**Product**
A pneumatic rectangular slit valve for vacuum cluster tools that etch 300 mm wafers. It sits between the transfer chamber and a process chamber. Open, it lets a robot blade carry a wafer through. Shut, it lets each chamber keep its own pressure.

**Volume and maker**
- 300 a year.
- Machine shop for vacuum parts. Pieces about half a metre long must go on its five-axis machine. Simple moulds and fixtures are fine, casting dies are not.

**Must fit**
- Chamber faces 60 mm apart. Slit 300 to SEMI E21.1, 50 x 336 mm, wholly clear when open.
- Transfer chamber: flat wall with thirteen M8 holes. Measured from the slit's centre: five at 84 mm pitch, 57 mm to one side; four at ±84 and ±168 mm, 109 mm to the other; and two at each end, 270 mm along, 39 and 91 mm to those sides.
- Process chamber: locating holes of 10 mm on the slit's centre line, 278 mm either way; claws that hook under a 12 mm flange; its own face seal, which needs a flat land 8 mm wide.
- Room: 640 mm along the slit; 80 mm from its centre line on the five-bolt side and 410 mm on the other, without plugs.
- Air at 5 to 6 bar through 6 mm tubes. Signals at 24 V, 0.1 A, through a male four-pole M12 socket.

**Targets**
- 1e-9 mbar to 1.2 bar absolute, with either side higher. The tool opens it only within 30 mbar.
- Few particles: in the vacuum no metal rubs on metal, and the seal does not slide on its seat.
- If air fails, a shut valve stays sealed and an open one stays open.
- 2 s a stroke at most; one million cycles.
- Vacuum side bakes at 120 °C; surroundings 10 to 60 °C; traces of SF6 and oxygen plasma.
- Worn seal replaced with the valve still on the transfer chamber.
- A signal at each end, at most 2 mm early.
- 16 kg at most.

**Design reasoning**

**Covering 50 mm inside 60 mm**

I start with two loads. A seal loop around the slit encloses about 22,600 mm², so 1.2 bar against vacuum gives 0.12 N/mm² x 22,600 = about 2,700 N. I use 3,000 N, up or down. The loop also needs squeezing. A soft bead that pushes back with 2.4 N/mm over about 1,000 mm asks for 2,400 N.

The transfer chamber's bolt row has a gap in its middle on one side, so the actuator goes there and the gate slides in from that side. A flat plate could slide across and then press down on a flat seat. That needs a second motion, and the press loads the shafts sideways. With two 14 mm shafts, whose front bushes are 160 mm from the slit's centre, 1,200 N x 160 mm / 269 mm³ is about 710 MPa. A seal that wipes into its seat needs only one motion, but it rubs and sheds particles.

I choose a straight stroke with the seal on two levels. The upper run lies on the gate's leading edge and meets a wall 1 mm beyond the slit. The lower run lies on a rib and meets a step 3 mm before the slit. At the ends both walls slope in at 25° to the slit's centre line, where a half turn joins the two runs. Every seat faces the actuator, so one push loads the whole loop along the shafts. The price is at the slopes: there the crest is also sheared sideways, by tan 25° = 0.47 mm, while it is squeezed by 1 mm. Slopes of 45° would be shorter but would shear it by 1 mm; the keepers and the half turn leave little room for flatter ones.

The bead is FKM, 5 mm high including its root. Locked, the gate's metal stands 3 mm from the seat and the bead is squeezed by 1 mm, or 20%. The gate travels 54 mm, which leaves the crest 2 mm clear of the open slit.

Pressure across the gate must not hang on the shafts either: 1,500 N each at 160 mm would give 890 MPa. Three tabs on the leading edge therefore enter slotted PEEK keepers with 0.4 mm of play above and below. The rib clears its floor by 1.0 mm, so the tabs bear first. If the keepers took everything they would see 1,000 N each, on about 1.1 x 26 mm, or 35 MPa. The shafts still bend a little. I estimate 100 MPa at the front bush and 140 MPa where the shafts step down to 10 mm at the gate, to be tested.

**Staying put without air**

A cylinder pushing the gate directly needs 2,400 N / 0.5 N/mm² = 4,800 mm², a 78 mm bore. That does not fit in 60 mm, and the seal would relax when the air failed. A closing spring would hold the seal, but it would also shut an open valve onto a robot blade. So I want a small cylinder and a linkage that goes over centre.

A plain toggle of two 48 mm links needs its knee to swing 43 mm sideways for this stroke. With shafts 42 mm either side of the middle, inward knees collide at the piston rod, and outward ones reach 85 mm from it. Instead, the piston carries a yoke with two gear sectors, which roll along fixed racks. Each sector's 25 mm crank drives one shaft through a pair of links. The crank pin ends near the pitch point, where it barely advances, so force builds up just where the seal needs it. With about a third of the squeeze to go, the gate moves 0.12 mm per mm of piston: 1,600 N x 0.12 = 190 N. The 40 mm piston gives 590 N on its rod side at 5 bar, which leaves room for friction.

The sectors pass dead centre by 7° and the piston lands on its cap. The seal then pushes the piston onto that stop with about 2,400 x 0.016 = 38 N. The gate goes only 0.03 mm further at dead centre, so the setting matters. An M10 screw behind each rack moves that side's shaft by about 0.125 mm per 30° of turn. It also takes the thrust: 1,200 N from the seal, and about 300 N more when the transfer side holds the pressure, since the seal's two levels give it 10.5 x 500 mm to push the gate back (0.12 x 5,250 / 2). With 1,500 N on one tooth of module 1.5, 10 mm wide, the root sees about 270 MPa, so sectors and rack teeth are hardened 42CrMo4. Links are 42CrMo4, pins 420 stainless and the yoke 7075.

Open, the valve has no mechanical lock. The bellows, with atmosphere inside them, push it toward shut. A pilot check valve on the opening port keeps the air in until air to shut arrives.

**Getting motion into clean vacuum**

Sliding shaft seals would drag grease and gas into 1e-9 mbar. Each 316L shaft therefore gets an edge-welded bellows of precipitation-hardening stainless steel, 26 mm outside and 96 mm long when shut. I ask for 120 folds, so each moves 0.45 mm. Bushes, gears and grease stay on the air side. O-rings seal bellows flange, tube, bonnet and body in turn.

**Making it, and reaching the gate**

The body is 6061-T6: stainless would weigh about three times as much. It is milled from plate on the five-axis machine, as is the gate. A 132 x 520 mm window in the process-side flange lets the cutter reach both seats from above, and the 514 mm gate comes out the same way. Each shaft end is held by a clamp in a 0.7 mm notch. One turn of its M5 screw lets it rise 0.8 mm, enough to ride out over a ramp. The seal is moulded onto the gate, so both are changed together.

The housing is milled from one block, 48 mm thick, with cylinder and shaft guides bored from the front and hard anodised. Round pieces are turned. Covers, links and the switch bar are laser cut, sectors are wire cut once hardened, and rack teeth are milled. I buy lined bushes, O-rings, screws, microswitches, socket and air valves.

The actuator is built first: seals and bushes, piston, yoke, cap, bellows units, tubes, bonnet, linkage, then the wired switches. Pins, studs, keepers and gate go into the body. The actuator slides over four studs, which share up to 3,000 N at 750 N each. Gate clamps, claw strips, covers and air valves follow.

**Check against the brief**

- Slit: met at nominal sizes, 50 x 336 mm. The open gate stands 2 mm clear. The keepers stand 0.4 mm behind the slit's edge, since the play in their screw holes could put flush ones 0.25 mm into it.
- Fit: met but for the claws, which are open. The faces are 60 mm apart, the length is 580 mm, and the valve reaches 72 and 367 mm from the slit's centre line. The land for the chamber's seal is 9 mm at its narrowest. Bolts, pins and claw flange follow the given pattern, but on the actuator side six M3 screw heads stand 3 mm out and the flange has a 153 mm gap. The buyer has to say whether the claws miss both.
- Supplies: met, with 6 mm push-in air valves and the M12 socket. The housing wall is only 1.25 mm beside the cap; 0.6 x 20.75 / 1.25 gives 10 MPa at 6 bar, against a yield of about 275.
- Vacuum and 1.2 bar either way: to be tested, with helium and with pressure on each side.
- Metal on metal: met by clearance. The gate runs 1.0 mm or more from metal. Shut, the keepers stop it after 0.4 mm; opening at 30 mbar, 0.003 x 22,600 = 68 N bends the shafts by about 0.15 mm. The bellows have 1.0 mm when centred, and about 0.4 mm when they sag onto their greased shafts.
- Seal sliding: not shown on the straight runs, where pressure can shift the gate and its crest by the keepers' 0.4 mm of play; nor on the 25° slopes, where the crest still shears by 0.47 mm. Particles there need a test; whether the crest grips without sliding is part of it. If it slides, the keepers need less play, and body and gate flatter slopes, with the outer keepers moved to make room.
- Air failure: the shut lock is to be tested across the racks' setting range. Open, the need is missed: the valve stays only as long as the trapped air does, and a slow leak will let it creep shut. Before release the open end needs a mechanical catch, which the model doesn't have. At the piston it must hold the bellows' push, 67 N of air x 2.3 = about 150 N plus their own spring, and give way to the 590 N of closing air. That spring's force, the catch's form and its wear over a million cycles have to be worked out.
- Time: the throttles are to be set for 1.5 s; to be tested.
- One million cycles: to be tested, bellows first.
- Bake and gases: FKM and PEEK bear 120 °C and traces of SF6 gas, and the seal is a wear part in oxygen plasma. The actuator is bolted on metal to metal, so the temperature of its switches and polyurethane tube during a bake is to be tested with 60 °C around it. Such tube is usually rated to only about 60 °C, so the pilot line must change to PFA or the like.
- Seal change: met, once the process chamber is moved away.
- Signals: met at shut; at open, only as drawn. The shut switch trips about 1.5 mm before the piston stops. Near open the gate moves about 2.3 mm per mm of piston, so the same setting there would leave it about 3.4 mm to go. The open switch therefore sits 0.8 mm later: it trips 0.7 mm before the piston stops, with 0.7 x 2.3 = about 1.6 mm to go. The 0.4 mm left of the 2 mm allowed is 0.17 mm at the piston, so this switch has to be set in its slots against the measured gate.
- Mass: met, 14.3 kg.

design.py (build123d, millimetres) builds the pieces and their assembly, and ends with product, the parts list, where each made piece names the folder of its shop programs. Its other words: bodies: what moves as one, the first standing still; joins: how the copies of a body hold; joints: a tree, each at 0 in the pose drawn; flexible: thin and springy; stops: copies that meet at the end of a range; loops: pins that close a linkage; couples: gears, screws, belts and cables; followers: pushed along until they touch; springs: their two ends; order: each copy with the way it comes from, and how far; show: about six seconds of the product at work; stands: false if it is held, hung or bolted down; mounted: what a wall, door or bench holds; part_of: the larger machine; yearly: how many are made in a year; spec: the ratings, loads, sizes and flows of such a product; harnesses: wires and cables with their ends, holds and runs, cut to length. Part 1 of 2:

FILE: design.py
"""Pneumatic slit valve with a straight-stroke gate and an over-centre lock, drawn shut."""
import math

from build123d import *


FACING = {"+x": (0, 90, 0), "-x": (0, -90, 0), "+y": (-90, 0, 0), "-y": (90, 0, 0), "+z": (0, 0, 0), "-z": (180, 0, 0)}
UP, DOWN = (Align.CENTER, Align.CENTER, Align.MIN), (Align.CENTER, Align.CENTER, Align.MAX)
SIDES = (1, -1)
G18 = 9.73  # G1/8 pipe thread
PITCH = {3: 0.5, 4: 0.7, 5: 0.8, 6: 1, 10: 1.5, 16: 1.5, G18: 0.907}
PLAY, PRESS = 0.04, 0.05  # off a running shaft; on a pressed one
BUSH_PLAY = 0.07  # a bronze bush closes in by 0.03 as it is pressed home
RAMP = math.tan(math.radians(30))  # slope of every lead-in


def at(x, y, z, facing="+z"):
    """A place whose own z axis points the way given."""
    return Location((x, y, z), FACING[facing])


def polar(radius, degrees):
    return radius * math.cos(math.radians(degrees)), radius * math.sin(math.radians(degrees))


# Body. The origin is the middle of the slit, on the seat-side face.
BODY_W, BODY_L, BODY_H, BODY_X0 = 196, 580, 60, -124
BODY_X, BODY_X1 = BODY_X0 + BODY_W / 2, BODY_X0 + BODY_W
BASE_T, FLANGE_T, LIP_T, WAIST, REBATE, EDGE = 22, 12, 4, 8, 9, 0.5
CLAW_RIM, CLAW_W, CLAW_DEEP = 2, 5, 2
WINDOW_W, WINDOW_L, WINDOW_R = 132, 520, 32
WINDOW_X0, WINDOW_X1 = BODY_X - WINDOW_W / 2, BODY_X + WINDOW_W / 2
SLIT_W, SLIT_L, SLIT_R = 50, 336, 3  # slit 300 of SEMI E21.1
FACE_RING, FACE_GROOVE = (61, 351, 12), (4.6, 2.7)  # flange seal: centre line; width and depth
FACE_CORD = (4.2, FACE_GROOVE[1])  # a cord of 3.53 as the chamber wall flattens it
AXIS_Z, LEDGE_Z, BAY_L = BODY_H / 2, 37.3, 153  # the actuator sits in a bay of both flanges
FLOOR_Z, WELL_Z, CORNER_R = 21.5, 13.5, 3  # floors under the gate's plate and rib
SEAT_X, SEAT_Y, SEAT_SLOPE, SEAT_R, SEAT_END_R = 26, 180, 25, 10, 6  # the seat's ends slope in to the slit's centre line
STEP_X = SLIT_W / 2 + 3  # the lower seat is a wall beside the slit
THROAT_H = 30  # opening behind the bonnet
BOLT_D, BOLT_HEAD, BOLT_SINK = 9, 16, 9  # for M8
BOLT_ROW, BOLT_PITCH, BOLT_END = 83, 84, (65, 270)
BOLTS = [at(BODY_X + s * BOLT_ROW, k * BOLT_PITCH, BODY_H) for s in SIDES for k in range(-2, 3) if k or s > 0]
BOLTS += [at(BODY_X + s * BOLT_END[0], t * BOLT_END[1], BODY_H) for s in SIDES for t in SIDES]
DOWEL_D, DOWEL_SEAT, DOWEL_L = 10, 9.98, 16
DOWELS = [at(0, s * 278, BODY_H) for s in SIDES]
MARK_X, MARK_Z, MARK_R, MARK_LINE, MARK_DEEP = -1, 9, 4, 1.1, 0.4

# Gate. The racks are set until the locked gate stands at GAP, so that play in the linkage takes nothing off the squeeze.
GAP, SQUEEZE = 3, 1  # metal never meets metal, which would shed particles; the bead gives 20% of its height
BEAD, BEAD_ROOT, CREST_W, CREST_H = 5, 1, 0.6, 0.2  # a wedge of 55 Shore A, which pushes back with 2.4 N a mm
GATE_X0, GATE_L, GATE_TOP = -37, 514, 37
PLATE_Z, RIB_Z, LUG_Z = 23, 14.5, 21.5  # undersides
BEAD_Z, BEAD_TURN_Y = {1: 29, -1: 18.5}, 246  # the seal's two runs, and where they turn into each other
SHAFT_Y, LUG_X, LUG_Y, LUG_R = 42, -50, (22, 51), 4
STUB_D, STUB_L, STUB_NOSE, NOTCH, VENT_D = 10, 22, 3, 0.7, 2  # with its screw one turn out, the clamp rides over ramps on notch and nose
CLAMP_W, CLAMP_T, CLAMP_Y, HEEL_L, HEEL_H = 15, 4.5, (-9, 15), 5, 0.8
CLAMP_Z = AXIS_Z + STUB_D / 2 - NOTCH
CLAMPS = [Location((LUG_X + CLAMP_W / 2, s * (SHAFT_Y - 10), CLAMP_Z), (0, 0, 90 - 90 * s)) for s in SIDES]

# Keepers. A tab of the gate stands free in each slot, until pressure from either side bows the gate
KEEPER_X, KEEPER_L, KEEPER_Z, KEEPER_T, KEEPER_PITCH, KEEPER_THREAD, WASHER_T = (-7.6, 6.5), 40, 32, 9.5, 155, 8, 0.8  # the play of its screws can't bring it into the slit
TAB_OUT, TAB_L, TAB_Z, TAB_PLAY = 4, 26, 34, 0.4
SLOT_DEEP, SLOT_Z = 3, (TAB_Z - TAB_PLAY - KEEPER_Z, GATE_TOP + TAB_PLAY - KEEPER_Z)
KEEPERS = [at(SEAT_X + 7, k * KEEPER_PITCH, KEEPER_Z) for k in (-1, 0, 1)]
KEEPER_HOLES = [at(0, s * 10, 0) for s in SIDES]

# Claw strips, up to the actuator's sides
STRIP_L, STRIP_H, STRIP_THREAD = 213, FLANGE_T - LIP_T, 8
STRIP_Y = (BODY_L - STRIP_L) / 2
STRIP_PLAY = 0.3  # the strip bears under the lip, and its inner rim clears the waist
STRIPS = [at(BODY_X0, s * STRIP_Y, BODY_H - FLANGE_T) for s in SIDES]
STRIP_HOLES = [at(0, k * 76, 5, "-x") for k in (-1, 0, 1)]
STRIP_SCALLOPS = [at(BODY_W / 2 - BOLT_ROW, s * (STRIP_Y - k * BOLT_PITCH), STRIP_H) for s in SIDES for k in (1, 2)]

# Actuator. Its sizes count from the middle of the housing's front face.
HOUSING_L, HOUSING_W, HOUSING_H, WALL = 236, 154, 48, 9
BONNET_L, BONNET_T, BONNET_SINK, BONNET_THREAD, HOUSING_THREAD = BAY_L - 1, 10, 9.4, 12, 12
DRIVE = Pos(BODY_X0 + REBATE - BONNET_T, 0, AXIS_Z)
RELIEF_X, RELIEF_Y, RELIEF_DEEP = (-20, 7), (14, 44), 4
COVER_X, COVER_W, COVER_T, COVER_R, COVER_PLAY = (-233, -30), 148, 2, 3.5, 0.2
COVER_HOLES, COVER_SINK, COVER_THREAD = [(x, s * 68) for x in (-228, -52) for s in SIDES], (4, 6.72), 7
ROOM_X0, ROOM_X1, ROOM_Y, ROOM_R = -224, -77, HOUSING_W / 2 - WALL, 5.5  # room for the linkage
NOSE_X, NOSE_Y, WEB_X, WEB_Z = -131, 24, -101, -10.5  # cylinder block; web that carries its air passage
HOUSING_SCREWS = [at(0, s * 69, 0, "+x") for s in SIDES]
TIE_ROD_L, TIE_ROD_HOLE = 110, 5.5  # four studs guide the actuator in, and draw housing and bonnet onto the body
TIE_RODS = [at(0, s * 57.5, t * 16.5, "+x") for t in SIDES for s in SIDES]
PEG_D, PEG_L, PEG_SEAT, PEG_FIT, PEG_DEEP = 5, 24, 4.98, 5.03, 8  # dowels through the bonnet locate the shaft guides on the body
PEGS = [at(0, s * 69, s * 11, "+x") for s in SIDES]

# Feedthroughs
SHAFT_D, BUSH_D, BUSH_L, GUIDE_L, DISC_T = 14, 16, 15, 40, 4
BELLOWS_D, BELLOWS_BORE, BELLOWS_L = 26, 15, 96
WELD_LIP, WELD_RELIEF, WELD_ROOT = 0.3, 0.9, BELLOWS_D - 2  # a groove leaves a lip that melts with the end fold
SHOULDER_X = LUG_X - DRIVE.position.X
BELLOWS_X = SHOULDER_X - DISC_T - BELLOWS_L
TUBE_D, TUBE_BORE, TUBE_L, SEAT_DEEP, RECESS_DEEP = 36, 28, 29, 34, 35
DISC_RELIEF_Z, FLANGE_RELIEF_Z = WELD_LIP + WELD_RELIEF / 2 - DISC_T, TUBE_L + BELLOWS_X - WELD_LIP - WELD_RELIEF / 2
RING_BORE, CORD, GROOVE_W, GROOVE_DEEP, BONNET_RING_H = 30, 2, 2.7, 1.5, 35
BREATHERS = [at(0, s * (SHAFT_Y + 12), 0, "+x") for s in SIDES]

# Cylinder. The air to open enters by the cap's wider seat, so the piston's rings cross no edge
BORE, STROKE, ROD_D, STUD_D, STUD_OVER, STUD_THREAD = 40, 55, 10, 6, 8, 11
FLATS, FLATS_L = 4, 4  # a spanner holds the rod by its tip
CAP_D, CAP_L, CAP_RIM, CAP_NOSE, CAP_RECESS, CAP_GLAND, CAP_GLAND_D = 41.5, 42, (44, 2), (22, 7), (14, 10), 10, 37.5
PISTON_D, PISTON_L, PISTON_BOSS, PISTON_RECESS, PISTON_GLAND = BORE - 0.4, 19, (24, 3), (7.6, 1.4), 5.5
BAND_D, BAND_W, BAND_Z = BORE - 3, 4, -12  # the guide ring keeps the piston off the bore
GLAND_D, GLAND_W, ROD_GLAND_D, ROD_BUSH_L, LEAD_IN = BORE - 4.2, 3.3, ROD_D + 4, 9, 0.7
BORE_L = CAP_L + PISTON_L + STROKE
MOUTHS = [(CAP_D, CAP_RIM[1]), (BORE, CAP_L)]
PASSAGE_D, PORT_THREAD, TEST_THREAD = 3, 8, 6
PORTS = [at(x, HOUSING_W / 2, z, "+y") for x, z in ((3 - CAP_L, -11), (2 - BORE_L, -16))]  # to open, to shut
VALVES = [p * Pos(0, 0, 1) for p in PORTS]
VALVE_REACH, VALVE_TIERS, TUBE_GRIP = 22.5, (12, 26), 15
VALVE_SWIVELS = ((-90, -131), (180, -56))  # air line and pilot line of each; the pilot sockets lean together, so their tube lies in one arch
CHECK_MOUTHS, THROTTLE_MOUTHS = ([Rot(0, 0, a) * at(VALVE_REACH, 0, z, "+x") for a, z in zip(angles, VALVE_TIERS)] for angles in VALVE_SWIVELS)
PILOT_CREST = (-78, VALVES[0].position.Y + VALVE_TIERS[1], 16)
TEST_PORT = at(-62, HOUSING_W / 2, 0, "+y")

# Linkage
MODULE, TEETH, CUT_TEETH, PRESSURE_ANGLE, BACKLASH, SECTOR_T = 1.5, 34, 13, 20, 0.15, 10
PITCH_R, TOOTH_PITCH = MODULE * TEETH / 2, MODULE * math.pi
CRANK, CRANK_ANGLE, ARM_R = 25, 75, 6  # the pin ends near the pitch point, where it barely advances; dead centre is at 68 degrees
LINK_L, LINK_T, EYE_R, PIN_D, PIVOT_D, FORK = 48, 2.7, 5.5, 6, 8, SECTOR_T + 0.2
YOKE_X, AXLE_Y, YOKE_W, YOKE_H, YOKE_HUB = -140, 30.5, 11, FORK + 2 * LINK_T, 22
CRANK_X, CRANK_Y = YOKE_X + polar(CRANK, CRANK_ANGLE)[0], AXLE_Y + polar(CRANK, CRANK_ANGLE)[1]
LINK_ANGLE = math.degrees(math.asin((SHAFT_Y - CRANK_Y) / LINK_L))
TAIL_X, TAIL_END, TAIL_FLAT = CRANK_X + polar(LINK_L, LINK_ANGLE)[0], 8, 15
SHAFT_L, ROD_L = SHOULDER_X - TAIL_X + TAIL_END, -CAP_L - PISTON_L - YOKE_X - YOKE_W / 2
PIVOTS = [at(x, s * y, 0, "-z") for x, y in ((YOKE_X, AXLE_Y), (CRANK_X, CRANK_Y), (TAIL_X, SHAFT_Y)) for s in SIDES]
PINS = [p * Pos(0, 0, -YOKE_H / 2) for p in PIVOTS]
PIN_L, PIN_HEAD, CLIP_Z, CLIP_D, CLIP_T = YOKE_H + 2.1, (9, 1.2), YOKE_H + 0.1, 4, 0.7
RACK_X0, RACK_X1, RACK_H, RACK_BACK, RACK_STEP, RACK_THREAD = -215, -129, 12, ROOM_Y - AXLE_Y - PITCH_R, 5.5, 7.3
RACK_SCREW_X, RACK_SLOT, RACK_SINK = (-161, -136), (6.5, 5.3), (13, 6)
SHELF_Y, SHELF_Z = ROOM_Y - 6, -RACK_H / 2  # each rack is set along a shelf, which keeps its teeth square to the sector
RACK_SCREWS = [at(x, s * HOUSING_W / 2, 0, way) for s, way in ((1, "+y"), (-1, "-y")) for x in RACK_SCREW_X]
ADJUSTERS = [at(-HOUSING_L, s * 61.5, 0, "-x") for s in SIDES]
SWING = math.degrees(STROKE / PITCH_R)
OPEN_CRANK = polar(CRANK, CRANK_ANGLE - SWING)
OPEN_LINK_ANGLE = math.degrees(math.asin((SHAFT_Y - AXLE_Y - OPEN_CRANK[1]) / LINK_L))
GATE_STROKE = TAIL_X - (YOKE_X - STROKE + OPEN_CRANK[0] + polar(LINK_L, OPEN_LINK_ANGLE)[0])
OVERSHOOT = 0.04

DOG_FLAT, DOG_Y, DOG_Z = 3, 5, 17.5
BAR_X, BAR_Y, BAR_T, BAR_Z, BAR_THREAD, BAR_SLOT = (-233, -121), (8, 34), 1.5, 18.5, 5.3, (5, 2.2)
BAR_SCREWS = [at(x + s * 4.5, 15, BAR_Z) for x, s in zip(BAR_X, SIDES)]
SWITCH_T, SWITCH_PITCH, TERMINALS, TERMINAL_TIP, TERMINAL_EYE = 6.4, 9.5, {"COM": -8, "NO": 0.8, "NC": 8}, -9.3, 1.6
LEVER_HINGE, LEVER_FREE, LEVER_PRESSED, LEVER_STOP = Pos(-8.6, 7.6, 0), 12.5, 3.4, 2  # it trips at 5 degrees
LEVER_L, ROLLER_RISE, ROLLER_R = 16, 3.4, 2.4
ROLLER = (LEVER_HINGE * Rot(0, 0, LEVER_PRESSED) * Pos(LEVER_L, ROLLER_RISE)).position
OPEN_LATE = 0.8  # near open the gate moves 2.3 times as far as the piston, so this switch trips later
SWITCH_X = (YOKE_X + DOG_FLAT / 2 - ROLLER.X, YOKE_X - STROKE - DOG_FLAT / 2 + ROLLER.X - OPEN_LATE)  # shut, open
SWITCH_Y = DOG_Y + ROLLER_R + ROLLER.Y
SWITCHES = [Location((x, SWITCH_Y, BAR_Z - SWITCH_T / 2), turn) for x, turn in zip(SWITCH_X, ((180, 0, 0), (0, 0, 180)))]
SWITCH_HOLES = [(x + s * SWITCH_PITCH / 2, SWITCH_Y) for x in SWITCH_X for s in SIDES]
NUT_PLATE_L, NUT_PLATE_W, NUT_PLATE_T = 15, 5, 2  # lets a switch be set from above alone

# Signal socket: male M12, A-coded, to IEC 61076-2-101, as the tool's cable is the live side. It goes in from inside, ready wired
SOCKET_Y, SOCKET_D, SOCKET_FLAT, SOCKET_PLAY, PANEL_T = 37.5, 16, 7, 0.1, 4  # a flat in the hole keeps it from turning and twisting its wires
SOCKET_FLANGE, SOCKET_NECK, SOCKET_NOSE, SOCKET_BORE, CUP_L = (20, 4), 8, (12, 18), (8.3, 10), 4
SOCKET_SINK = (28, HOUSING_L + ROOM_X0 - PANEL_T)  # takes the socket spanner for the nut
SOCKET_MOUTH, SOCKET = (at(x, SOCKET_Y, 0, "-x") for x in (-HOUSING_L, ROOM_X0))
CONTACTS = {n: polar(2.5, 90 * n - 135) for n in (1, 2, 3, 4)}  # the key is uppermost, between 1 and 2

# Loom. It is tied under a wing of the switch bar, clear of the linkage
LOOM_X, LOOM_Y, LOOM_Z = -202, 41, BAR_Z - 1.5
TIE_PITCH, TIE_SLOT, TIE_BRIDGE = 22, (4, 2), 3  # for nylon ties 2.5 wide
TIE_X = [LOOM_X + k * TIE_PITCH for k in range(3)]
TIE_SLOTS = [(x, LOOM_Y - (TIE_BRIDGE + TIE_SLOT[1]) / 2) for x in TIE_X]
WING_X, WING_Y = (-208, -141), LOOM_Y + TIE_BRIDGE / 2
SERVICE_LOOP = [(-209, 43, -1), (-212, 49, 5), (-213, 46, 14)]  # lets the socket out of its hole; it bows away from the sector


def rect(x0, x1, y0, y1, r=0):
    """Corners (x, y, radius) of a rectangle, anticlockwise."""
    (x0, x1), (y0, y1) = sorted((x0, x1)), sorted((y0, y1))
    return [(x0, y0, r), (x1, y0, r), (x1, y1, r), (x0, y1, r)]


def band(x0, x1, length, r=0):
    """A rectangle that lies evenly about y = 0."""
    return rect(x0, x1, -length / 2, length / 2, r)


def both_ends(half):
    """Completes the corners of the +y half by their mirror image."""
    return [(x, -y, r) for x, y, r in reversed(half)] + half


def seat(side, gap, end, r=0):
    """Half of the upper (+1) or lower (-1) seat line, set back by gap, out to y = end."""
    shift = -side * gap * math.tan(math.radians(SEAT_SLOPE / 2))
    x = SEAT_X if side > 0 else -STEP_X
    run = abs(x) / math.tan(math.radians(SEAT_SLOPE))
    return [(x - gap, SEAT_Y + shift, SEAT_R - side * gap), (-gap, SEAT_Y + run + shift, SEAT_R + side * gap), (-gap, end, r)]


def face_ring(grow):
    return band(-FACE_RING[0] / 2 - grow, FACE_RING[0] / 2 + grow, FACE_RING[1] + 2 * grow, FACE_RING[2] + grow)


def mark(side):
    """Outer (+1) or inner (-1) edge of the engraved triangle, as (x, z, radius)."""
    corners = [polar(MARK_R + side * MARK_LINE, a) for a in (90, 210, 330)]
    return [(MARK_X + x, MARK_Z + z, max(side, 0) * MARK_LINE / 2) for x, z in corners]


# Outlines, as corners (x, y, radius)
WINDOW = band(WINDOW_X0, WINDOW_X1, WINDOW_L, WINDOW_R)
SLIT = band(-SLIT_W / 2, SLIT_W / 2, SLIT_L, SLIT_R)
SEATS = {s: both_ends(seat(s, 0, WINDOW_L / 2, SEAT_END_R) + [(WINDOW_X0, WINDOW_L / 2, WINDOW_R)]) for s in SIDES}
GATE_BACK = [(GATE_X0, GATE_L / 2, WINDOW_R - 2)]
LUG = [(GATE_X0, LUG_Y[1], LUG_R), (LUG_X, LUG_Y[1], 0), (LUG_X, LUG_Y[0], 0), (GATE_X0, LUG_Y[0], LUG_R)]
GATE_PLATE, GATE_RIB = (both_ends(seat(s, GAP, GATE_L / 2) + GATE_BACK + LUG) for s in SIDES)
TABS = [(SEAT_X - GAP + out, p.position.Y + s * (TAB_L / 2 + TAB_OUT - out), LUG_R)
        for p in KEEPERS for s, out in ((-1, 0), (-1, TAB_OUT), (1, TAB_OUT), (1, 0))]
GATE_FACE = GATE_PLATE[: len(GATE_PLATE) // 2] + TABS + GATE_PLATE[len(GATE_PLATE) // 2:]
KEEPER_SEATS = [rect(SEAT_X - 5, WINDOW_X1, *[p.position.Y + s * (KEEPER_L + 1) / 2 for s in SIDES], CORNER_R) for p in KEEPERS]
CLAMP_SEATS = [rect(LUG_X - 5, LUG_X + CLAMP_W + 0.2, s * (LUG_Y[0] - 5), s * (LUG_Y[1] + 5), CORNER_R) for s in SIDES]
CLAMP = rect(0.1 - CLAMP_W / 2, CLAMP_W / 2 - 0.1, *CLAMP_Y, 1)
NOTCH_CUT = [(NOTCH - STUB_D / 2, 0), (NOTCH - STUB_D / 2, CLAMP_W), (-STUB_D / 2, CLAMP_W + NOTCH / RAMP), (-STUB_D / 2, 0)]  # x, z
KEEPER = band(*KEEPER_X, KEEPER_L, 2)
ROOM_FRONT = [(NOSE_X, NOSE_Y, ROOM_R), (ROOM_X1, NOSE_Y, ROOM_R), (ROOM_X1, ROOM_Y, ROOM_R)]
ROOM = both_ends(ROOM_FRONT + [(ROOM_X0, ROOM_Y, ROOM_R)])
LOWER_ROOM = both_ends(ROOM_FRONT + [(WEB_X, ROOM_Y, ROOM_R), (WEB_X, SHELF_Y, 0), (ROOM_X0, SHELF_Y, ROOM_R)])
ROOM_OPENINGS = [band(ROOM_X0, NOSE_X, 2 * SHELF_Y, ROOM_R)] + [rect(WEB_X, ROOM_X1, s * NOSE_Y, s * ROOM_Y, ROOM_R) for s in SIDES]
COVER = band(*COVER_X, COVER_W, COVER_R)
COVER_SEAT = band(COVER_X[0] - COVER_PLAY, COVER_X[1] + COVER_PLAY, COVER_W + 2 * COVER_PLAY, COVER_R)
RELIEFS = [rect(*RELIEF_X, s * RELIEF_Y[0], s * RELIEF_Y[1], COVER_R) for s in SIDES]
BONNET_RELIEFS = [rect(s * RELIEF_Y[0], s * RELIEF_Y[1], *[HOUSING_H / 2 + t * RELIEF_DEEP for t in SIDES], CORNER_R) for s in SIDES]  # y, z
BAR = rect(*BAR_X, *BAR_Y, COVER_R)
BAR[3:3] = [(x, y, CORNER_R) for x, s in zip(reversed(WING_X), SIDES) for y in (BAR_Y[1], WING_Y)[::s]]  # wing for the loom
BAR_SEAT = rect(*[v - s * COVER_PLAY for ends in (BAR_X, BAR_Y) for v, s in zip(ends, SIDES)], COVER_R)
SOCKET_SIDE = [(-SOCKET_FLAT - SOCKET_PLAY, 5), (SOCKET_D / 2 + SOCKET_PLAY, SOCKET_D / 2)]
SOCKET_HOLE = [(SOCKET_Y + s * (SOCKET_D / 2 + SOCKET_PLAY), z, r) for s in SIDES for z, r in SOCKET_SIDE[::s]]  # y, z; its flat lies below
DOG_SIDE = [(YOKE_W / 2, -DOG_Y), (YOKE_W / 2, DOG_Y - RAMP * (YOKE_W - DOG_FLAT) / 2), (DOG_FLAT / 2, DOG_Y)]
DOG = [(s * x, y, 0) for s in SIDES for x, y in DOG_SIDE[::s]]
NUT_PLATE = band(-NUT_PLATE_L / 2, NUT_PLATE_L / 2, NUT_PLATE_W, 1)
YOKE = band(-YOKE_W / 2, YOKE_W / 2, 2 * AXLE_Y + YOKE_W, 5)


def stepped(*steps, c=0.3):
    """Outside (radius, z) of a turned piece from steps (diameter, from z, to z), with both ends chamfered."""
    points = [(d / 2, z) for d, z0, z1 in steps for z in (z0, z1)]
    (r0, z0), (r1, z1) = points[0], points[-1]
    return [(r0 - c, z0), (r0, z0 + c), *points[1:-1], (r1, z1 - c), (r1 - c, z1)]


# Outsides of the turned pieces
SHAFT = stepped((SHAFT_D - PLAY, -SHAFT_L, -DISC_T), (BELLOWS_D, -DISC_T, 0), (STUB_D - PLAY, 0, STUB_L), c=0.5)
SHAFT[-2:] = [((STUB_D - PLAY) / 2, STUB_L - STUB_NOSE), ((STUB_D - PLAY) / 2 - RAMP * STUB_NOSE, STUB_L)]
BELLOWS_FLANGE = stepped((TUBE_D - 0.1, TUBE_L - SEAT_DEEP, -GROOVE_DEEP), (RING_BORE, -GROOVE_DEEP, 0), (BELLOWS_D, 0, TUBE_L + BELLOWS_X), c=0.1)
TUBE = stepped((TUBE_D - 0.1, 0, TUBE_L), c=0.2)
ROD_BUSH = stepped((BUSH_D + PRESS, -ROD_BUSH_L, 0), c=0.9)
ROD = stepped((STUD_D, -ROD_L - YOKE_W - STUD_OVER - FLATS_L, -ROD_L), (ROD_D - BUSH_PLAY, 1.5 - ROD_L, 0), (STUD_D, 0, PISTON_L + STUD_OVER), c=0.7)
ROD.insert(3, (ROD_D / 2 - 0.7, -ROD_L))  # lead-in for the rod seal
PISTON = stepped((PISTON_BOSS[0], -PISTON_L, PISTON_BOSS[1] - PISTON_L), (PISTON_D, PISTON_BOSS[1] - PISTON_L, 0))
CAP = stepped((CAP_NOSE[0], -CAP_L, CAP_NOSE[1] - CAP_L), (CAP_D - 0.1, CAP_NOSE[1] - CAP_L, -CAP_RIM[1]), (CAP_RIM[0] - 0.3, -CAP_RIM[1], 0))
PIN = stepped((PIN_HEAD[0], -PIN_HEAD[1], 0), (PIN_D - PLAY, 0, PIN_L))


def outline(corners):
    with BuildSketch() as sketch:
        Polygon(*[c[:2] for c in corners], align=None)
        for x, y, r in corners:
            if r:
                fillet(sketch.vertices().sort_by_distance((x, y, 0))[0], r)
    return sketch.sketch


def layer(corners, z0, z1, mode=Mode.ADD):
    """Extrudes an outline from z0 to z1 in the part being built."""
    extrude(Pos(0, 0, z0) * outline(corners), z1 - z0, dir=(0, 0, 1), mode=mode)


def pocket(corners, z0, z1):
    layer(corners, z0, z1, Mode.SUBTRACT)


def holes(places, *steps):
    """Sinks steps (diameter, depth) into the part being built, at each place."""
    with Locations(*places):
        for d, depth in steps:
            Cylinder(d / 2, depth, align=DOWN, mode=Mode.SUBTRACT)


def tapped(d, depth):
    """Steps of a blind tapped hole: the thread, and its core hole two pitches deeper."""
    return (d, depth), (round(d - PITCH[d], 1), depth + 2 * PITCH[d])


def reamed(d, depth):
    """Steps of a blind reamed seat: the reamer stops short of the drilled floor."""
    return (d, depth - 0.5), (round(d - (0.5 if d > 13 else 0.2), 1), depth)


def turned(outside, bore=0):
    with BuildPart() as part:
        with BuildSketch(Plane.XZ):
            Polygon((bore / 2, outside[0][1]), *outside, (bore / 2, outside[-1][1]), align=None)
        revolve(axis=Axis.Z)
    return part.part


def groove(root, z, width):
    """Turns a groove, with its middle at z, in the part being built."""
    add(turned([(root, z - width / 2), (root, z + width / 2)], root), mode=Mode.SUBTRACT)


BONNET_SEAT = DRIVE * Pos(BONNET_T, 0, 0)
BODY_RODS, BODY_PEGS = ([at(*(BONNET_SEAT * p).position, "-x") for p in places] for places in (TIE_RODS, PEGS))
BODY_THREADS = [(BODY_RODS, 5, BONNET_THREAD + 1.5),
                ([s * Pos(REBATE, 0, 0) * p for s in STRIPS for p in STRIP_HOLES], 3, STRIP_THREAD),
                ([k * p for k in KEEPERS for p in KEEPER_HOLES], 4, KEEPER_THREAD)]


def make_body():
    with BuildPart() as body:
        layer(band(BODY_X0, BODY_X1, BODY_L), 0, BASE_T)
        layer(band(BODY_X0, BODY_X1, BODY_L), BODY_H - FLANGE_T, BODY_H)
        chamfer(body.edges(), EDGE)
        layer(band(BODY_X0 + WAIST, BODY_X1 - WAIST, BODY_L - 2 * WAIST), BASE_T, BODY_H - FLANGE_T)
        pocket(band(BODY_X1 - CLAW_RIM - CLAW_W, BODY_X1 - CLAW_RIM, BODY_L), BODY_H - FLANGE_T, BODY_H - FLANGE_T + CLAW_DEEP)
        pocket(band(BODY_X0, BODY_X0 + REBATE, BODY_L), BODY_H - FLANGE_T, BODY_H - LIP_T)  # for the claw strips
        pocket(band(BODY_X0, BODY_X0 + REBATE, BAY_L), 0, BODY_H)
        pocket(WINDOW, LEDGE_Z, BODY_H)
        pocket(SEATS[1], FLOOR_Z, LEDGE_Z)
        pocket(SEATS[-1], WELL_Z, FLOOR_Z)
        pocket(SLIT, 0, FLOOR_Z)
        for corners in KEEPER_SEATS:
            pocket(corners, KEEPER_Z, LEDGE_Z)
        with BuildSketch():  # groove for the flange seal
            add(outline(face_ring(FACE_GROOVE[0] / 2)))
            add(outline(face_ring(-FACE_GROOVE[0] / 2)), mode=Mode.SUBTRACT)
        extrude(amount=FACE_GROOVE[1], mode=Mode.SUBTRACT)
        with BuildSketch(Plane.YZ.offset(BODY_X0)):
            with Locations((0, AXIS_Z)):
                SlotCenterToCenter(2 * SHAFT_Y, THROAT_H)
        extrude(amount=WINDOW_X0 - BODY_X0, mode=Mode.SUBTRACT)
        with BuildSketch(Plane.XZ.offset(BODY_L / 2)):
            add(outline(mark(1)))
            add(outline(mark(-1)), mode=Mode.SUBTRACT)
        extrude(amount=-MARK_DEEP, mode=Mode.SUBTRACT)
        holes(BOLTS, (BOLT_HEAD, BOLT_SINK), (BOLT_D, BODY_H))
        holes(BODY_PEGS, (PEG_FIT, PEG_DEEP))
        holes(DOWELS, (DOWEL_SEAT, DOWEL_L / 2))
        for places, d, depth in BODY_THREADS:
            holes(places, *tapped(d, depth))
    return body.part


def make_claw_strip():
    with BuildPart() as strip:
        layer(band(0, REBATE, STRIP_L), 0, STRIP_H)
        chamfer(strip.edges().group_by(Axis.Z)[-1], EDGE)
        pocket(band(CLAW_RIM, CLAW_RIM + CLAW_W, STRIP_L), 0, CLAW_DEEP)
        pocket(band(CLAW_RIM + CLAW_W, REBATE, STRIP_L), 0, STRIP_PLAY)
        holes(STRIP_HOLES, (3.4, REBATE))
        holes(STRIP_SCALLOPS, (BOLT_HEAD, BOLT_SINK - LIP_T))  # clear two bolt heads at either end of the body
    return strip.part


def make_gate_seal():
    """One loop: a run along each seat line, and a half turn at each end that joins the two. It is drawn unsqueezed."""
    tip, shoulder = GAP + SQUEEZE, GAP + SQUEEZE - CREST_H
    with BuildSketch() as bead:
        with BuildLine():
            ThreePointArc((0, -BEAD / 2), (-BEAD_ROOT, 0), (0, BEAD / 2))
            ThreePointArc((shoulder, -CREST_W / 2), (tip, 0), (shoulder, CREST_W / 2))
            for side in SIDES:
                Line((0, side * BEAD / 2), (shoulder, side * CREST_W / 2))
        make_face()
    with BuildPart() as seal:
        for side in SIDES:
            corners = both_ends(seat(side, GAP, BEAD_TURN_Y))
            with BuildLine() as run:
                FilletPolyline(*[(x, y, BEAD_Z[side]) for x, y, _ in corners], radius=[r for _, _, r in corners[1:-1]])
            with BuildSketch(Plane.XZ.offset(BEAD_TURN_Y)):
                add(Pos(-GAP, BEAD_Z[side]) * bead.sketch)
            sweep(path=run.wire())
        for side in SIDES:
            with BuildSketch(Plane.XZ.offset(-side * BEAD_TURN_Y)):
                add(Pos(-GAP, BEAD_Z[1]) * bead.sketch)
            revolve(axis=Axis((0, side * BEAD_TURN_Y, (BEAD_Z[1] + BEAD_Z[-1]) / 2), (-side, 0, 0)), revolution_arc=180)
    return seal.part


STUB_SEATS = [at(LUG_X, s * SHAFT_Y, AXIS_Z, "-x") for s in SIDES]
STUB_VENTS = [at(LUG_X + STUB_L - 0.5, s * SHAFT_Y, GATE_TOP) for s in SIDES]  # open to the window side only


def make_gate():
    with BuildPart() as gate:
        layer(GATE_FACE, TAB_Z, GATE_TOP)
        layer(GATE_PLATE, PLATE_Z, TAB_Z)
        layer(GATE_RIB, RIB_Z, PLATE_Z)
        pocket(band(LUG_X, GATE_X0, GATE_L), RIB_Z, LUG_Z)  # the lugs pass into the throat
        for corners in CLAMP_SEATS:
            pocket(corners, CLAMP_Z - HEEL_H, GATE_TOP)
        holes(STUB_SEATS, (STUB_D, STUB_L + 1))
        holes(STUB_VENTS, (VENT_D, GATE_TOP - AXIS_Z))
        holes(CLAMPS, (5, CLAMP_Z - LUG_Z))
        add(make_gate_seal(), mode=Mode.SUBTRACT)
    return gate.part


def make_gate_clamp():
    with BuildPart() as clamp:
        layer(CLAMP, -HEEL_H, CLAMP_T)
        pocket(rect(-CLAMP_W / 2, CLAMP_W / 2, CLAMP_Y[0] + HEEL_L, CLAMP_Y[1]), -HEEL_H, 0)  # it bears on heel and shaft only
        Hole(5.5 / 2)
    return clamp.part


def make_keeper():
    with BuildPart() as keeper:
        layer(KEEPER, 0, KEEPER_T)
        pocket(band(KEEPER_X[0], KEEPER_X[0] + SLOT_DEEP, KEEPER_L), *SLOT_Z)
        with BuildSketch(Plane.XZ):  # a vee leads the tab in
            with Locations((KEEPER_X[0], sum(SLOT_Z) / 2)):
                RegularPolygon((SLOT_Z[1] - SLOT_Z[0]) / 2 + EDGE, 4)
        extrude(amount=KEEPER_L / 2, both=True, mode=Mode.SUBTRACT)
        with Locations(*KEEPER_HOLES):
            Hole(4.5 / 2)
    return keeper.part


def make_shaft():
    """Along z from its shoulder; its -x side lies uppermost in the valve."""
    with BuildPart() as shaft:
        add(turned(SHAFT))
        groove(WELD_ROOT, DISC_RELIEF_Z, WELD_RELIEF)
        with BuildSketch(Plane.XZ):
            Polygon(*NOTCH_CUT, align=None)
        extrude(amount=STUB_D / 2, both=True, mode=Mode.SUBTRACT)
        for side in SIDES:
            pocket(band(side * SECTOR_T / 2, side * SHAFT_D, SHAFT_D), -SHAFT_L, TAIL_FLAT - SHAFT_L)
        holes([at(SECTOR_T / 2, 0, TAIL_END - SHAFT_L, "+x")], (PIVOT_D, SECTOR_T))
    return shaft.part


def make_bellows():
    return turned([(BELLOWS_D / 2, 0), (BELLOWS_D / 2, BELLOWS_L)], BELLOWS_BORE)  # edge-welded folds


def make_bellows_flange():
    with BuildPart() as flange:
        add(turned(BELLOWS_FLANGE, BELLOWS_BORE))
        groove(WELD_ROOT, FLANGE_RELIEF_Z, WELD_RELIEF)
    return flange.part


def make_tube():
    return turned(TUBE, TUBE_BORE)


def make_rod_bush():
    return turned(ROD_BUSH, ROD_D)


def make_bonnet():
    with BuildPart() as bonnet:
        layer(band(0, BONNET_T, BONNET_L), -HOUSING_H / 2, HOUSING_H / 2)
        with BuildSketch(Plane.YZ):
            add([outline(corners) for corners in BONNET_RELIEFS])
        extrude(amount=RELIEF_X[1], mode=Mode.SUBTRACT)
        holes([at(0, s * SHAFT_Y, 0, "-x") for s in SIDES], (TUBE_BORE, BONNET_T))
        for places, d in ((TIE_RODS, TIE_ROD_HOLE), (PEGS, PEG_SEAT)):
            with Locations(*places):
                Hole(d / 2)
        with Locations(*[Pos(BONNET_T, 0, 0) * p for p in HOUSING_SCREWS]):
            CounterSinkHole(4.5 / 2, BONNET_SINK / 2, counter_sink_angle=90)
        with BuildSketch(Plane.YZ):  # grooves that seal on the tubes
            with GridLocations(2 * SHAFT_Y, 0, 2, 1):
                Circle(RING_BORE / 2 + GROOVE_W)
                Circle(RING_BORE / 2, mode=Mode.SUBTRACT)
        extrude(amount=GROOVE_DEEP, mode=Mode.SUBTRACT)
        with BuildSketch(Plane.YZ.offset(BONNET_T)):  # groove that seals on the body
            SlotCenterToCenter(2 * SHAFT_Y, BONNET_RING_H + GROOVE_W)
            SlotCenterToCenter(2 * SHAFT_Y, BONNET_RING_H - GROOVE_W, mode=Mode.SUBTRACT)
        extrude(amount=-GROOVE_DEEP, mode=Mode.SUBTRACT)
    return bonnet.part


ROD_SEATS = {"bush": reamed(BUSH_D, BORE_L + ROD_BUSH_L), "seal": reamed(ROD_GLAND_D, BORE_L + ROD_BUSH_L + GLAND_W)}
ROD_OUTLET = (ROD_D + 0.3, -NOSE_X)
GUIDE_STEPS = [(TUBE_D, SEAT_DEEP), (TUBE_BORE, RECESS_DEEP), (BUSH_D, RECESS_DEEP + GUIDE_L), (BUSH_D - 1, -ROOM_X1)]
COVER_Z = HOUSING_H / 2 - COVER_T
COVERS = [at(0, 0, COVER_Z), at(0, 0, -COVER_Z, "-z")]


def make_housing():
    with BuildPart() as housing:
        layer(band(-HOUSING_L, 0, HOUSING_W, 1), -HOUSING_H / 2, HOUSING_H / 2)
        chamfer(housing.edges().filter_by(Plane.XY), EDGE)
        for side in SIDES:
            pocket(COVER_SEAT, side * COVER_Z, side * HOUSING_H / 2)
        for corners in RELIEFS:
            pocket(corners, HOUSING_H / 2 - RELIEF_DEEP, HOUSING_H / 2)
        pocket(ROOM, SHELF_Z, COVER_Z)
        pocket(LOWER_ROOM, WEB_Z, SHELF_Z)
        for corners in ROOM_OPENINGS:
            pocket(corners, -COVER_Z, WEB_Z)
        pocket(BAR_SEAT, BAR_Z, COVER_Z)
        holes([at(0, 0, 0, "+x")], CAP_RIM, (CAP_D, CAP_L), (BORE, BORE_L), *ROD_SEATS["bush"], *ROD_SEATS["seal"], ROD_OUTLET)
        for d, depth in MOUTHS:  # lead-ins for the O-rings
            with Locations(at(-depth, 0, 0, "+x")):
                Cone(d / 2, d / 2 + LEAD_IN, LEAD_IN / RAMP, align=DOWN, mode=Mode.SUBTRACT)
        holes([at(0, s * SHAFT_Y, 0, "+x") for s in SIDES], *GUIDE_STEPS)
        holes(BREATHERS, (PASSAGE_D, 2 - ROOM_X1))
        holes(HOUSING_SCREWS, *tapped(4, HOUSING_THREAD))
        holes(TIE_RODS, (TIE_ROD_HOLE, -ROOM_X1))
        holes(PEGS, *reamed(PEG_FIT, PEG_DEEP + 0.5))
        holes(PORTS, *tapped(G18, PORT_THREAD), (PASSAGE_D, HOUSING_W / 2))
        holes([TEST_PORT], *tapped(5, TEST_THREAD), (VENT_D, HOUSING_W / 2 - BREATHERS[0].position.Y))
        holes(RACK_SCREWS, RACK_SINK)
        with BuildSketch(*RACK_SCREWS):
            SlotOverall(*RACK_SLOT)
        extrude(amount=-WALL, mode=Mode.SUBTRACT)
        holes(ADJUSTERS, (10, HOUSING_L + ROOM_X0 + ROOM_R))
        holes([SOCKET_MOUTH], SOCKET_SINK)
        with BuildSketch(Plane.YZ.offset(ROOM_X0)):
            add(outline(SOCKET_HOLE))
        extrude(amount=-PANEL_T, mode=Mode.SUBTRACT)
        holes([c * Pos(p) for c in COVERS for p in COVER_HOLES], *tapped(3, COVER_THREAD))
        holes(BAR_SCREWS, *tapped(3, BAR_THREAD))
    return housing.part


def make_cover():
    with BuildPart() as cover:
        layer(COVER, 0, COVER_T)
        with Locations(*[(x, y, COVER_T) for x, y in COVER_HOLES]):
            CounterSinkHole(COVER_SINK[0] / 2, COVER_SINK[1] / 2, counter_sink_angle=90)
    return cover.part


def make_piston():
    with BuildPart() as piston:
        add(turned(PISTON, STUD_D + 0.1))
        groove(GLAND_D, -PISTON_GLAND, GLAND_W)
        groove(BAND_D, BAND_Z, BAND_W + 0.2)
        holes([at(0, 0, -PISTON_L, "-z")], PISTON_RECESS)
    return piston.part


def make_piston_rod():
    with BuildPart() as rod:
        add(turned(ROD))
        for side in SIDES:
            pocket(band(side * FLATS / 2, side * STUD_D, ROD_D), ROD[0][1], ROD[0][1] + FLATS_L)
    return rod.part


def make_cylinder_cap():
    with BuildPart() as cap:
        add(turned(CAP))
        groove(CAP_GLAND_D, -CAP_GLAND, GLAND_W)
        holes([at(0, 0, -CAP_L, "-z")], CAP_RECESS)
    return cap.part


def make_yoke():
    with BuildPart() as yoke:
        layer(YOKE, -YOKE_H / 2, YOKE_H / 2)
        layer(DOG, YOKE_H / 2, DOG_Z)
        for side in SIDES:
            pocket(rect(-YOKE_W, YOKE_W, side * YOKE_HUB / 2, side * ROOM_Y), -FORK / 2, FORK / 2)
        with GridLocations(0, 2 * AXLE_Y, 1, 2):
            Hole(PIN_D / 2)
        holes([at(YOKE_W / 2, 0, 0, "+x")], (STUD_D + 0.1, YOKE_W))
    return yoke.part


def flank(radius, middle, side):
    """Point on an involute flank of the tooth that stands at the angle middle."""
    def involute(r):
        a = math.acos(min(1, PITCH_R * math.cos(math.radians(PRESSURE_ANGLE)) / r))
        return math.tan(a) - a
    half = (TOOTH_PITCH / 2 - BACKLASH) / (2 * PITCH_R) + involute(PITCH_R) - involute(radius)
    return polar(radius, middle + side * math.degrees(half))


def make_sector():
    """Gear sector with its crank arm along x; the first tooth, which grows out of the arm, is in mesh when the valve is shut."""
    root, foot, tip = PITCH_R - 1.25 * MODULE, PITCH_R - 0.8 * MODULE, PITCH_R + MODULE
    teeth = [90 - CRANK_ANGLE + k * 360 / TEETH for k in range(CUT_TEETH)]
    with BuildPart() as sector:
        with BuildSketch() as plan:
            with BuildLine():
                for a, side in [(a, -side) for a in teeth for side in SIDES][1:]:
                    Line(flank(root, a, side), flank(foot, a, side))
                    ThreePointArc(*[flank(r, a, side) for r in (foot, PITCH_R, tip)])
                for before, a in zip(teeth, teeth[1:]):
                    RadiusArc(flank(root, before, 1), flank(root, a, -1), -root)
                    Line(flank(tip, a, -1), flank(tip, a, 1))
                Polyline(flank(root, teeth[-1], 1), (0, 0), (tip, 0), flank(tip, teeth[0], 1))
            make_face()
            roots = plan.vertices().filter_by(lambda v: abs(math.hypot(v.X, v.Y) - root) < 0.01)
            fillet(roots.sort_by(Axis.X)[1:], 0.3 * MODULE)
            SlotCenterPoint((CRANK / 2, 0), (CRANK, 0), 2 * ARM_R)
        extrude(amount=SECTOR_T / 2, both=True)
        with Locations((0, 0), (CRANK, 0)):
            Hole(PIVOT_D / 2)
    return sector.part


RACK_ENDS = (RACK_X0 - YOKE_X, RACK_X1 - YOKE_X)
RACK_THREADS = [at(x - YOKE_X, RACK_BACK, 0, "+y") for x in RACK_SCREW_X]
RACK_GAPS = [k * TOOTH_PITCH for k in range(round(RACK_ENDS[0] / TOOTH_PITCH), 1)]


def make_rack():
    """The origin is on the pitch line, in the gap that carries the sealing force."""
    slope = math.tan(math.radians(PRESSURE_ANGLE))
    gap = [(s * (TOOTH_PITCH / 4 - slope * h * MODULE), h * MODULE) for s, h in ((-1, -1), (1, -1), (1, 1.25), (-1, 1.25))]
    with BuildPart() as rack:
        with BuildSketch():
            add(outline(rect(*RACK_ENDS, -MODULE, RACK_BACK)))
            add(outline(rect(0, RACK_ENDS[1], -MODULE, RACK_STEP)), mode=Mode.SUBTRACT)  # clears the crank
            with Locations(*[(x, 0) for x in RACK_GAPS]):
                Polygon(*gap, align=None, mode=Mode.SUBTRACT)
        extrude(amount=RACK_H / 2, both=True)
        holes(RACK_THREADS, *tapped(5, RACK_THREAD))
    return rack.part


def make_link():
    with BuildPart() as link:
        with BuildSketch():
            SlotCenterPoint((LINK_L / 2, 0), (LINK_L, 0), 2 * EYE_R)
        extrude(amount=LINK_T)
        with Locations((0, 0), (LINK_L, 0)):
            Hole(PIN_D / 2)
    return link.part


def make_pin():
    with BuildPart() as pin:
        add(turned(PIN))
        groove(CLIP_D, CLIP_Z + CLIP_T / 2, CLIP_T + 0.05)
    return pin.part


def make_switch_bar():
    with BuildPart() as bar:
        with BuildSketch():
            add(outline(BAR))
            with Locations(*SWITCH_HOLES):
                SlotOverall(*BAR_SLOT, mode=Mode.SUBTRACT)
            with Locations(*TIE_SLOTS):
                SlotOverall(*TIE_SLOT, mode=Mode.SUBTRACT)
        extrude(amount=BAR_T)
        holes(BAR_SCREWS, (3.4, BAR_Z))
    return bar.part


def make_nut_plate():
    with BuildPart() as plate:
        layer(NUT_PLATE, -NUT_PLATE_T, 0)
        with GridLocations(SWITCH_PITCH, 0, 2, 1):
            Hole(1)
    return plate.part


# Bought parts
def make_screw(d, length, head, height, key, kind="cap", vent=0):
    """Socket screw with a cap, button or sunk head, or none."""
    r, rim = d / 2, head / 2
    top = {"cap": [(r, 0), (rim, 0), (rim, 0.9 * height), (0.9 * rim, height)],
           "button": [(r, 0), (rim, 0), (rim, 0.3 * height), (0.6 * rim, height)],
           "sunk": [(r, r - rim), (rim, 0)], "set": [(r, 0)]}[kind]
    with BuildPart() as screw:
        add(turned([(0.8 * r, -length), (r, 0.2 * r - length), *top], vent))
        with BuildSketch(Plane.XY.offset(height)):
            RegularPolygon(key / 2, 6, major_radius=False)
        extrude(amount=-0.6 * key, mode=Mode.SUBTRACT)
    return screw.part


def make_wrapped_bush(bore, d, length):
    return turned(stepped((d, 0, length), c=0.2), bore)  # without its joint


def make_washer(bore, d, thickness):
    return turned([(d / 2, 0), (d / 2, thickness)], bore)


def make_guide_ring():
    with BuildPart() as ring:
        add(make_washer(BAND_D, BORE - PLAY, BAND_W))
        pocket(band(0, BORE, 2), 0, BAND_W)
    return ring.part


def make_nut(d, flats, height, collar=0):
    with BuildPart() as nut:
        with BuildSketch():
            RegularPolygon(flats / 2, 6, major_radius=False)
        extrude(amount=height)
        Cylinder(0.45 * flats, height + collar, align=UP)
        Hole(d / 2)
    return nut.part


def make_o_ring(bore, cord):
    with BuildPart() as ring:
        Torus((bore + cord) / 2, cord / 2)
    return ring.part


def make_laid_ring(plan, section):
    """An O-ring laid along the edge of a sketch."""
    path = plan.wire()
    with BuildPart() as ring:
        with BuildSketch(Plane(path @ 0, x_dir=(0, 0, 1), z_dir=path % 0)):
            add(section)
        sweep(path=path)
    return ring.part


def make_clip():
    with BuildPart() as clip:
        Cylinder(4.5, CLIP_T, align=UP)
        Hole(CLIP_D / 2)
        pocket(band(0, 4.5, 0.83 * CLIP_D), 0, CLIP_T)
    return clip.part


def make_switch():
    with BuildPart() as case:
        layer(rect(-9.9, 9.9, -2.9, 7.3), -SWITCH_T / 2, SWITCH_T / 2)
        with GridLocations(SWITCH_PITCH, 0, 2, 1):
            Hole(2.35 / 2)
        with Locations(LEVER_HINGE):
            Cylinder(0.65, 3.8, mode=Mode.SUBTRACT)
        with Locations(*[(x, TERMINAL_TIP) for x in TERMINALS.values()]):
            Box(0.5, 6.4, 3.2, align=(Align.CENTER, Align.MIN, Align.CENTER))
        with Locations(at(0, TERMINAL_TIP + TERMINAL_EYE, 0, "+x")):
            Hole(TERMINAL_EYE / 2)
    return case.part


def make_switch_lever():
    with BuildPart() as lever:
        Cylinder(0.6, 3.6)
        layer(band(0, LEVER_L, 0.3), -1.8, 1.8)
        layer(rect(LEVER_L - 1, LEVER_L + 1, 0, ROLLER_RISE), -1.8, 1.8)
        with Locations((LEVER_L, ROLLER_RISE)):
            Cylinder(ROLLER_R, 3)
    return lever.part

def make_socket():
    """The origin is on the flange's seat; the tool's cable comes from +z."""
    (flange_d, flange_t), (nose_d, tip) = SOCKET_FLANGE, SOCKET_NOSE
    floor = tip - SOCKET_BORE[1]
    with BuildPart() as socket:
        add(turned(stepped((flange_d, -flange_t, 0), (SOCKET_D, 0, SOCKET_NECK), (nose_d, SOCKET_NECK, tip))))  # with its insulator
        chamfer(socket.edges().filter_by_position(Axis.Z, SOCKET_NECK, SOCKET_NECK).sort_by(SortBy.LENGTH)[-1], PITCH[SOCKET_D] / 2)
        pocket(band(-SOCKET_D, -SOCKET_FLAT, SOCKET_D), 0, SOCKET_NECK)
        holes([at(0, 0, tip)], SOCKET_BORE)
        with Locations((SOCKET_BORE[0] / 2, 0, floor)):
            Cylinder(0.7, SOCKET_BORE[1], align=UP)  # key
        with Locations(*[(x, y, floor) for x, y in CONTACTS.values()]):
            Cylinder(0.5, 6, align=UP)
        with Locations(*[(x, y, -flange_t) for x, y in CONTACTS.values()]):
            Cylinder(0.7, CUP_L, align=DOWN)  # solder cups
    return socket.part


def make_socket_nut():
    with BuildPart() as nut:
        with BuildSketch():
            RegularPolygon(19 / 2, 6, major_radius=False)
            Circle(SOCKET_D / 2 + 0.04, mode=Mode.SUBTRACT)
        extrude(amount=3)
    return nut.part


def make_air_valve(mouths, passage):
    """Banjo valve that lets air in freely and meters it out; its tube sockets swivel, and its bore rises to the tier at passage."""
    top = mouths[-1].position.Z + 7
    with BuildPart() as valve:
        add(turned(stepped((G18, -6, 0), (13.8, 0, top), (6, top, top + 6))))
        with BuildSketch(Plane.XY.offset(top)):
            RegularPolygon(6, 6, major_radius=False)
        extrude(amount=4)
        with Locations(*mouths):
            Cylinder(6, VALVE_REACH, align=DOWN)
        holes(mouths, (6.2, TUBE_GRIP), (4, VALVE_REACH))
        holes([at(0, 0, -6, "-z")], (4.5, passage + 9))
    return valve.part


if __name__ == "__main__":
    strip, clamp, keeper, shaft = make_claw_strip(), make_gate_clamp(), make_keeper(), make_shaft()
    bellows, flange, tube, cover = make_bellows(), make_bellows_flange(), make_tube(), make_cover()
    sector, rack, link, pin, clip = make_sector(), make_rack(), make_link(), make_pin(), make_clip()
    bush, pivot_bush = make_wrapped_bush(SHAFT_D, BUSH_D, BUSH_L), make_wrapped_bush(PIN_D, PIVOT_D, SECTOR_T)
    tube_ring, washer, rod_nut = make_o_ring(RING_BORE, CORD), make_washer(5.3, 10, 1), make_nut(STUD_D, 10, 5.2, 1.8)
    HALVES = [DRIVE, DRIVE * Rot(180, 0, 0)]

    def on_shafts(x):
        return [DRIVE * at(x, s * SHAFT_Y, 0, "+x") for s in SIDES]

    def on_rod(x, facing="+x"):
        return DRIVE * at(x, 0, 0, facing)

    assembly = Compound(children=[
        Location() * make_body(),  # Body-1
        *[p * strip for p in STRIPS],  # Claw strip
        *[s * p * make_screw(3, 16, 5.5, 3, 2.5) for s in STRIPS for p in STRIP_HOLES],  # Strip screw
        *[p * Pos(0, 0, -DOWEL_L / 2) * turned(stepped((DOWEL_D, 0, DOWEL_L), c=1)) for p in DOWELS],  # Locating pin
        Pos(0, 0, FACE_GROOVE[1] / 2) * make_laid_ring(outline(face_ring(0)), SlotOverall(*FACE_CORD, 90)),  # Flange O-ring-1
        *[p * keeper for p in KEEPERS],  # Keeper
        *[k * p * Pos(0, 0, KEEPER_T) * make_washer(4.3, 9, WASHER_T) for k in KEEPERS for p in KEEPER_HOLES],  # Keeper washer
        *[k * p * Pos(0, 0, KEEPER_T + WASHER_T) * make_screw(4, 16, 7, 4, 3, vent=1) for k in KEEPERS for p in KEEPER_HOLES],  # Keeper screw
        Location() * make_gate(),  # Gate-1
        Location() * make_gate_seal(),  # Gate seal-1
        *[p * clamp for p in CLAMPS],  # Gate clamp
        *[p * Pos(0, 0, CLAMP_T) * make_screw(5, 16, 8.5, 5, 4) for p in CLAMPS],  # Gate screw
        *[p * shaft for p in on_shafts(SHOULDER_X)],  # Shaft
        *[p * bellows for p in on_shafts(BELLOWS_X)],  # Bellows
        *[p * flange for p in on_shafts(-TUBE_L)],  # Bellows flange
        *[p * tube for p in on_shafts(-TUBE_L)],  # Tube
        *[p * tube_ring for x in (-TUBE_L - GROOVE_DEEP / 2, GROOVE_DEEP / 2) for p in on_shafts(x)],  # Tube O-ring
        *[p * bush for x in (GUIDE_L, BUSH_L) for p in on_shafts(-RECESS_DEEP - x)],  # Shaft bush
        DRIVE * make_bonnet(),  # Bonnet-1
        on_rod(BONNET_T - GROOVE_DEEP / 2) * make_laid_ring(SlotCenterToCenter(2 * SHAFT_Y, BONNET_RING_H, 90), Circle(CORD / 2)),  # Bonnet O-ring-1
        *[DRIVE * p * Pos(0, 0, (BONNET_T - PEG_L) / 2) * turned(stepped((PEG_D, 0, PEG_L), c=0.5)) for p in PEGS],  # Bonnet dowel
        *[p * Pos(0, 0, TIE_ROD_L - BONNET_THREAD) * turned(stepped((5, -TIE_ROD_L, 0))) for p in BODY_RODS],  # Bonnet stud
        *[DRIVE * p * at(0, 0, ROOM_X1, "-z") * washer for p in TIE_RODS],  # Bonnet washer
        *[DRIVE * p * at(0, 0, ROOM_X1 - 1, "-z") * make_nut(5, 8, 4.7) for p in TIE_RODS],  # Bonnet nut
        *[DRIVE * Pos(BONNET_T - 0.2, 0, 0) * p * make_screw(4, 20, 9, 0, 2.5, "sunk") for p in HOUSING_SCREWS],  # Housing screw
        DRIVE * make_housing(),  # Housing-1
        *[DRIVE * p * cover for p in COVERS],  # Cover
        *[DRIVE * c * Pos(x, y, COVER_T) * make_screw(3, 8, COVER_SINK[1], 0, 2, "sunk") for c in COVERS for x, y in COVER_HOLES],  # Cover screw
        on_rod(0) * make_cylinder_cap(),  # Cylinder cap-1
        on_rod(-CAP_GLAND) * make_o_ring(37, 2.5),  # Cap O-ring-1
        on_rod(-CAP_L) * make_piston(),  # Piston-1
        on_rod(-CAP_L - PISTON_GLAND) * make_o_ring(35, 2.5),  # Piston O-ring-1
        on_rod(BAND_Z - BAND_W / 2 - CAP_L) * make_guide_ring(),  # Guide ring-1
        on_rod(-CAP_L - PISTON_L) * make_piston_rod(),  # Piston rod-1
        on_rod(-CAP_L - PISTON_L + PISTON_RECESS[1] / 2) * make_o_ring(STUD_D, 1),  # Stud O-ring-1
        on_rod(-BORE_L) * make_rod_bush(),  # Rod bush-1
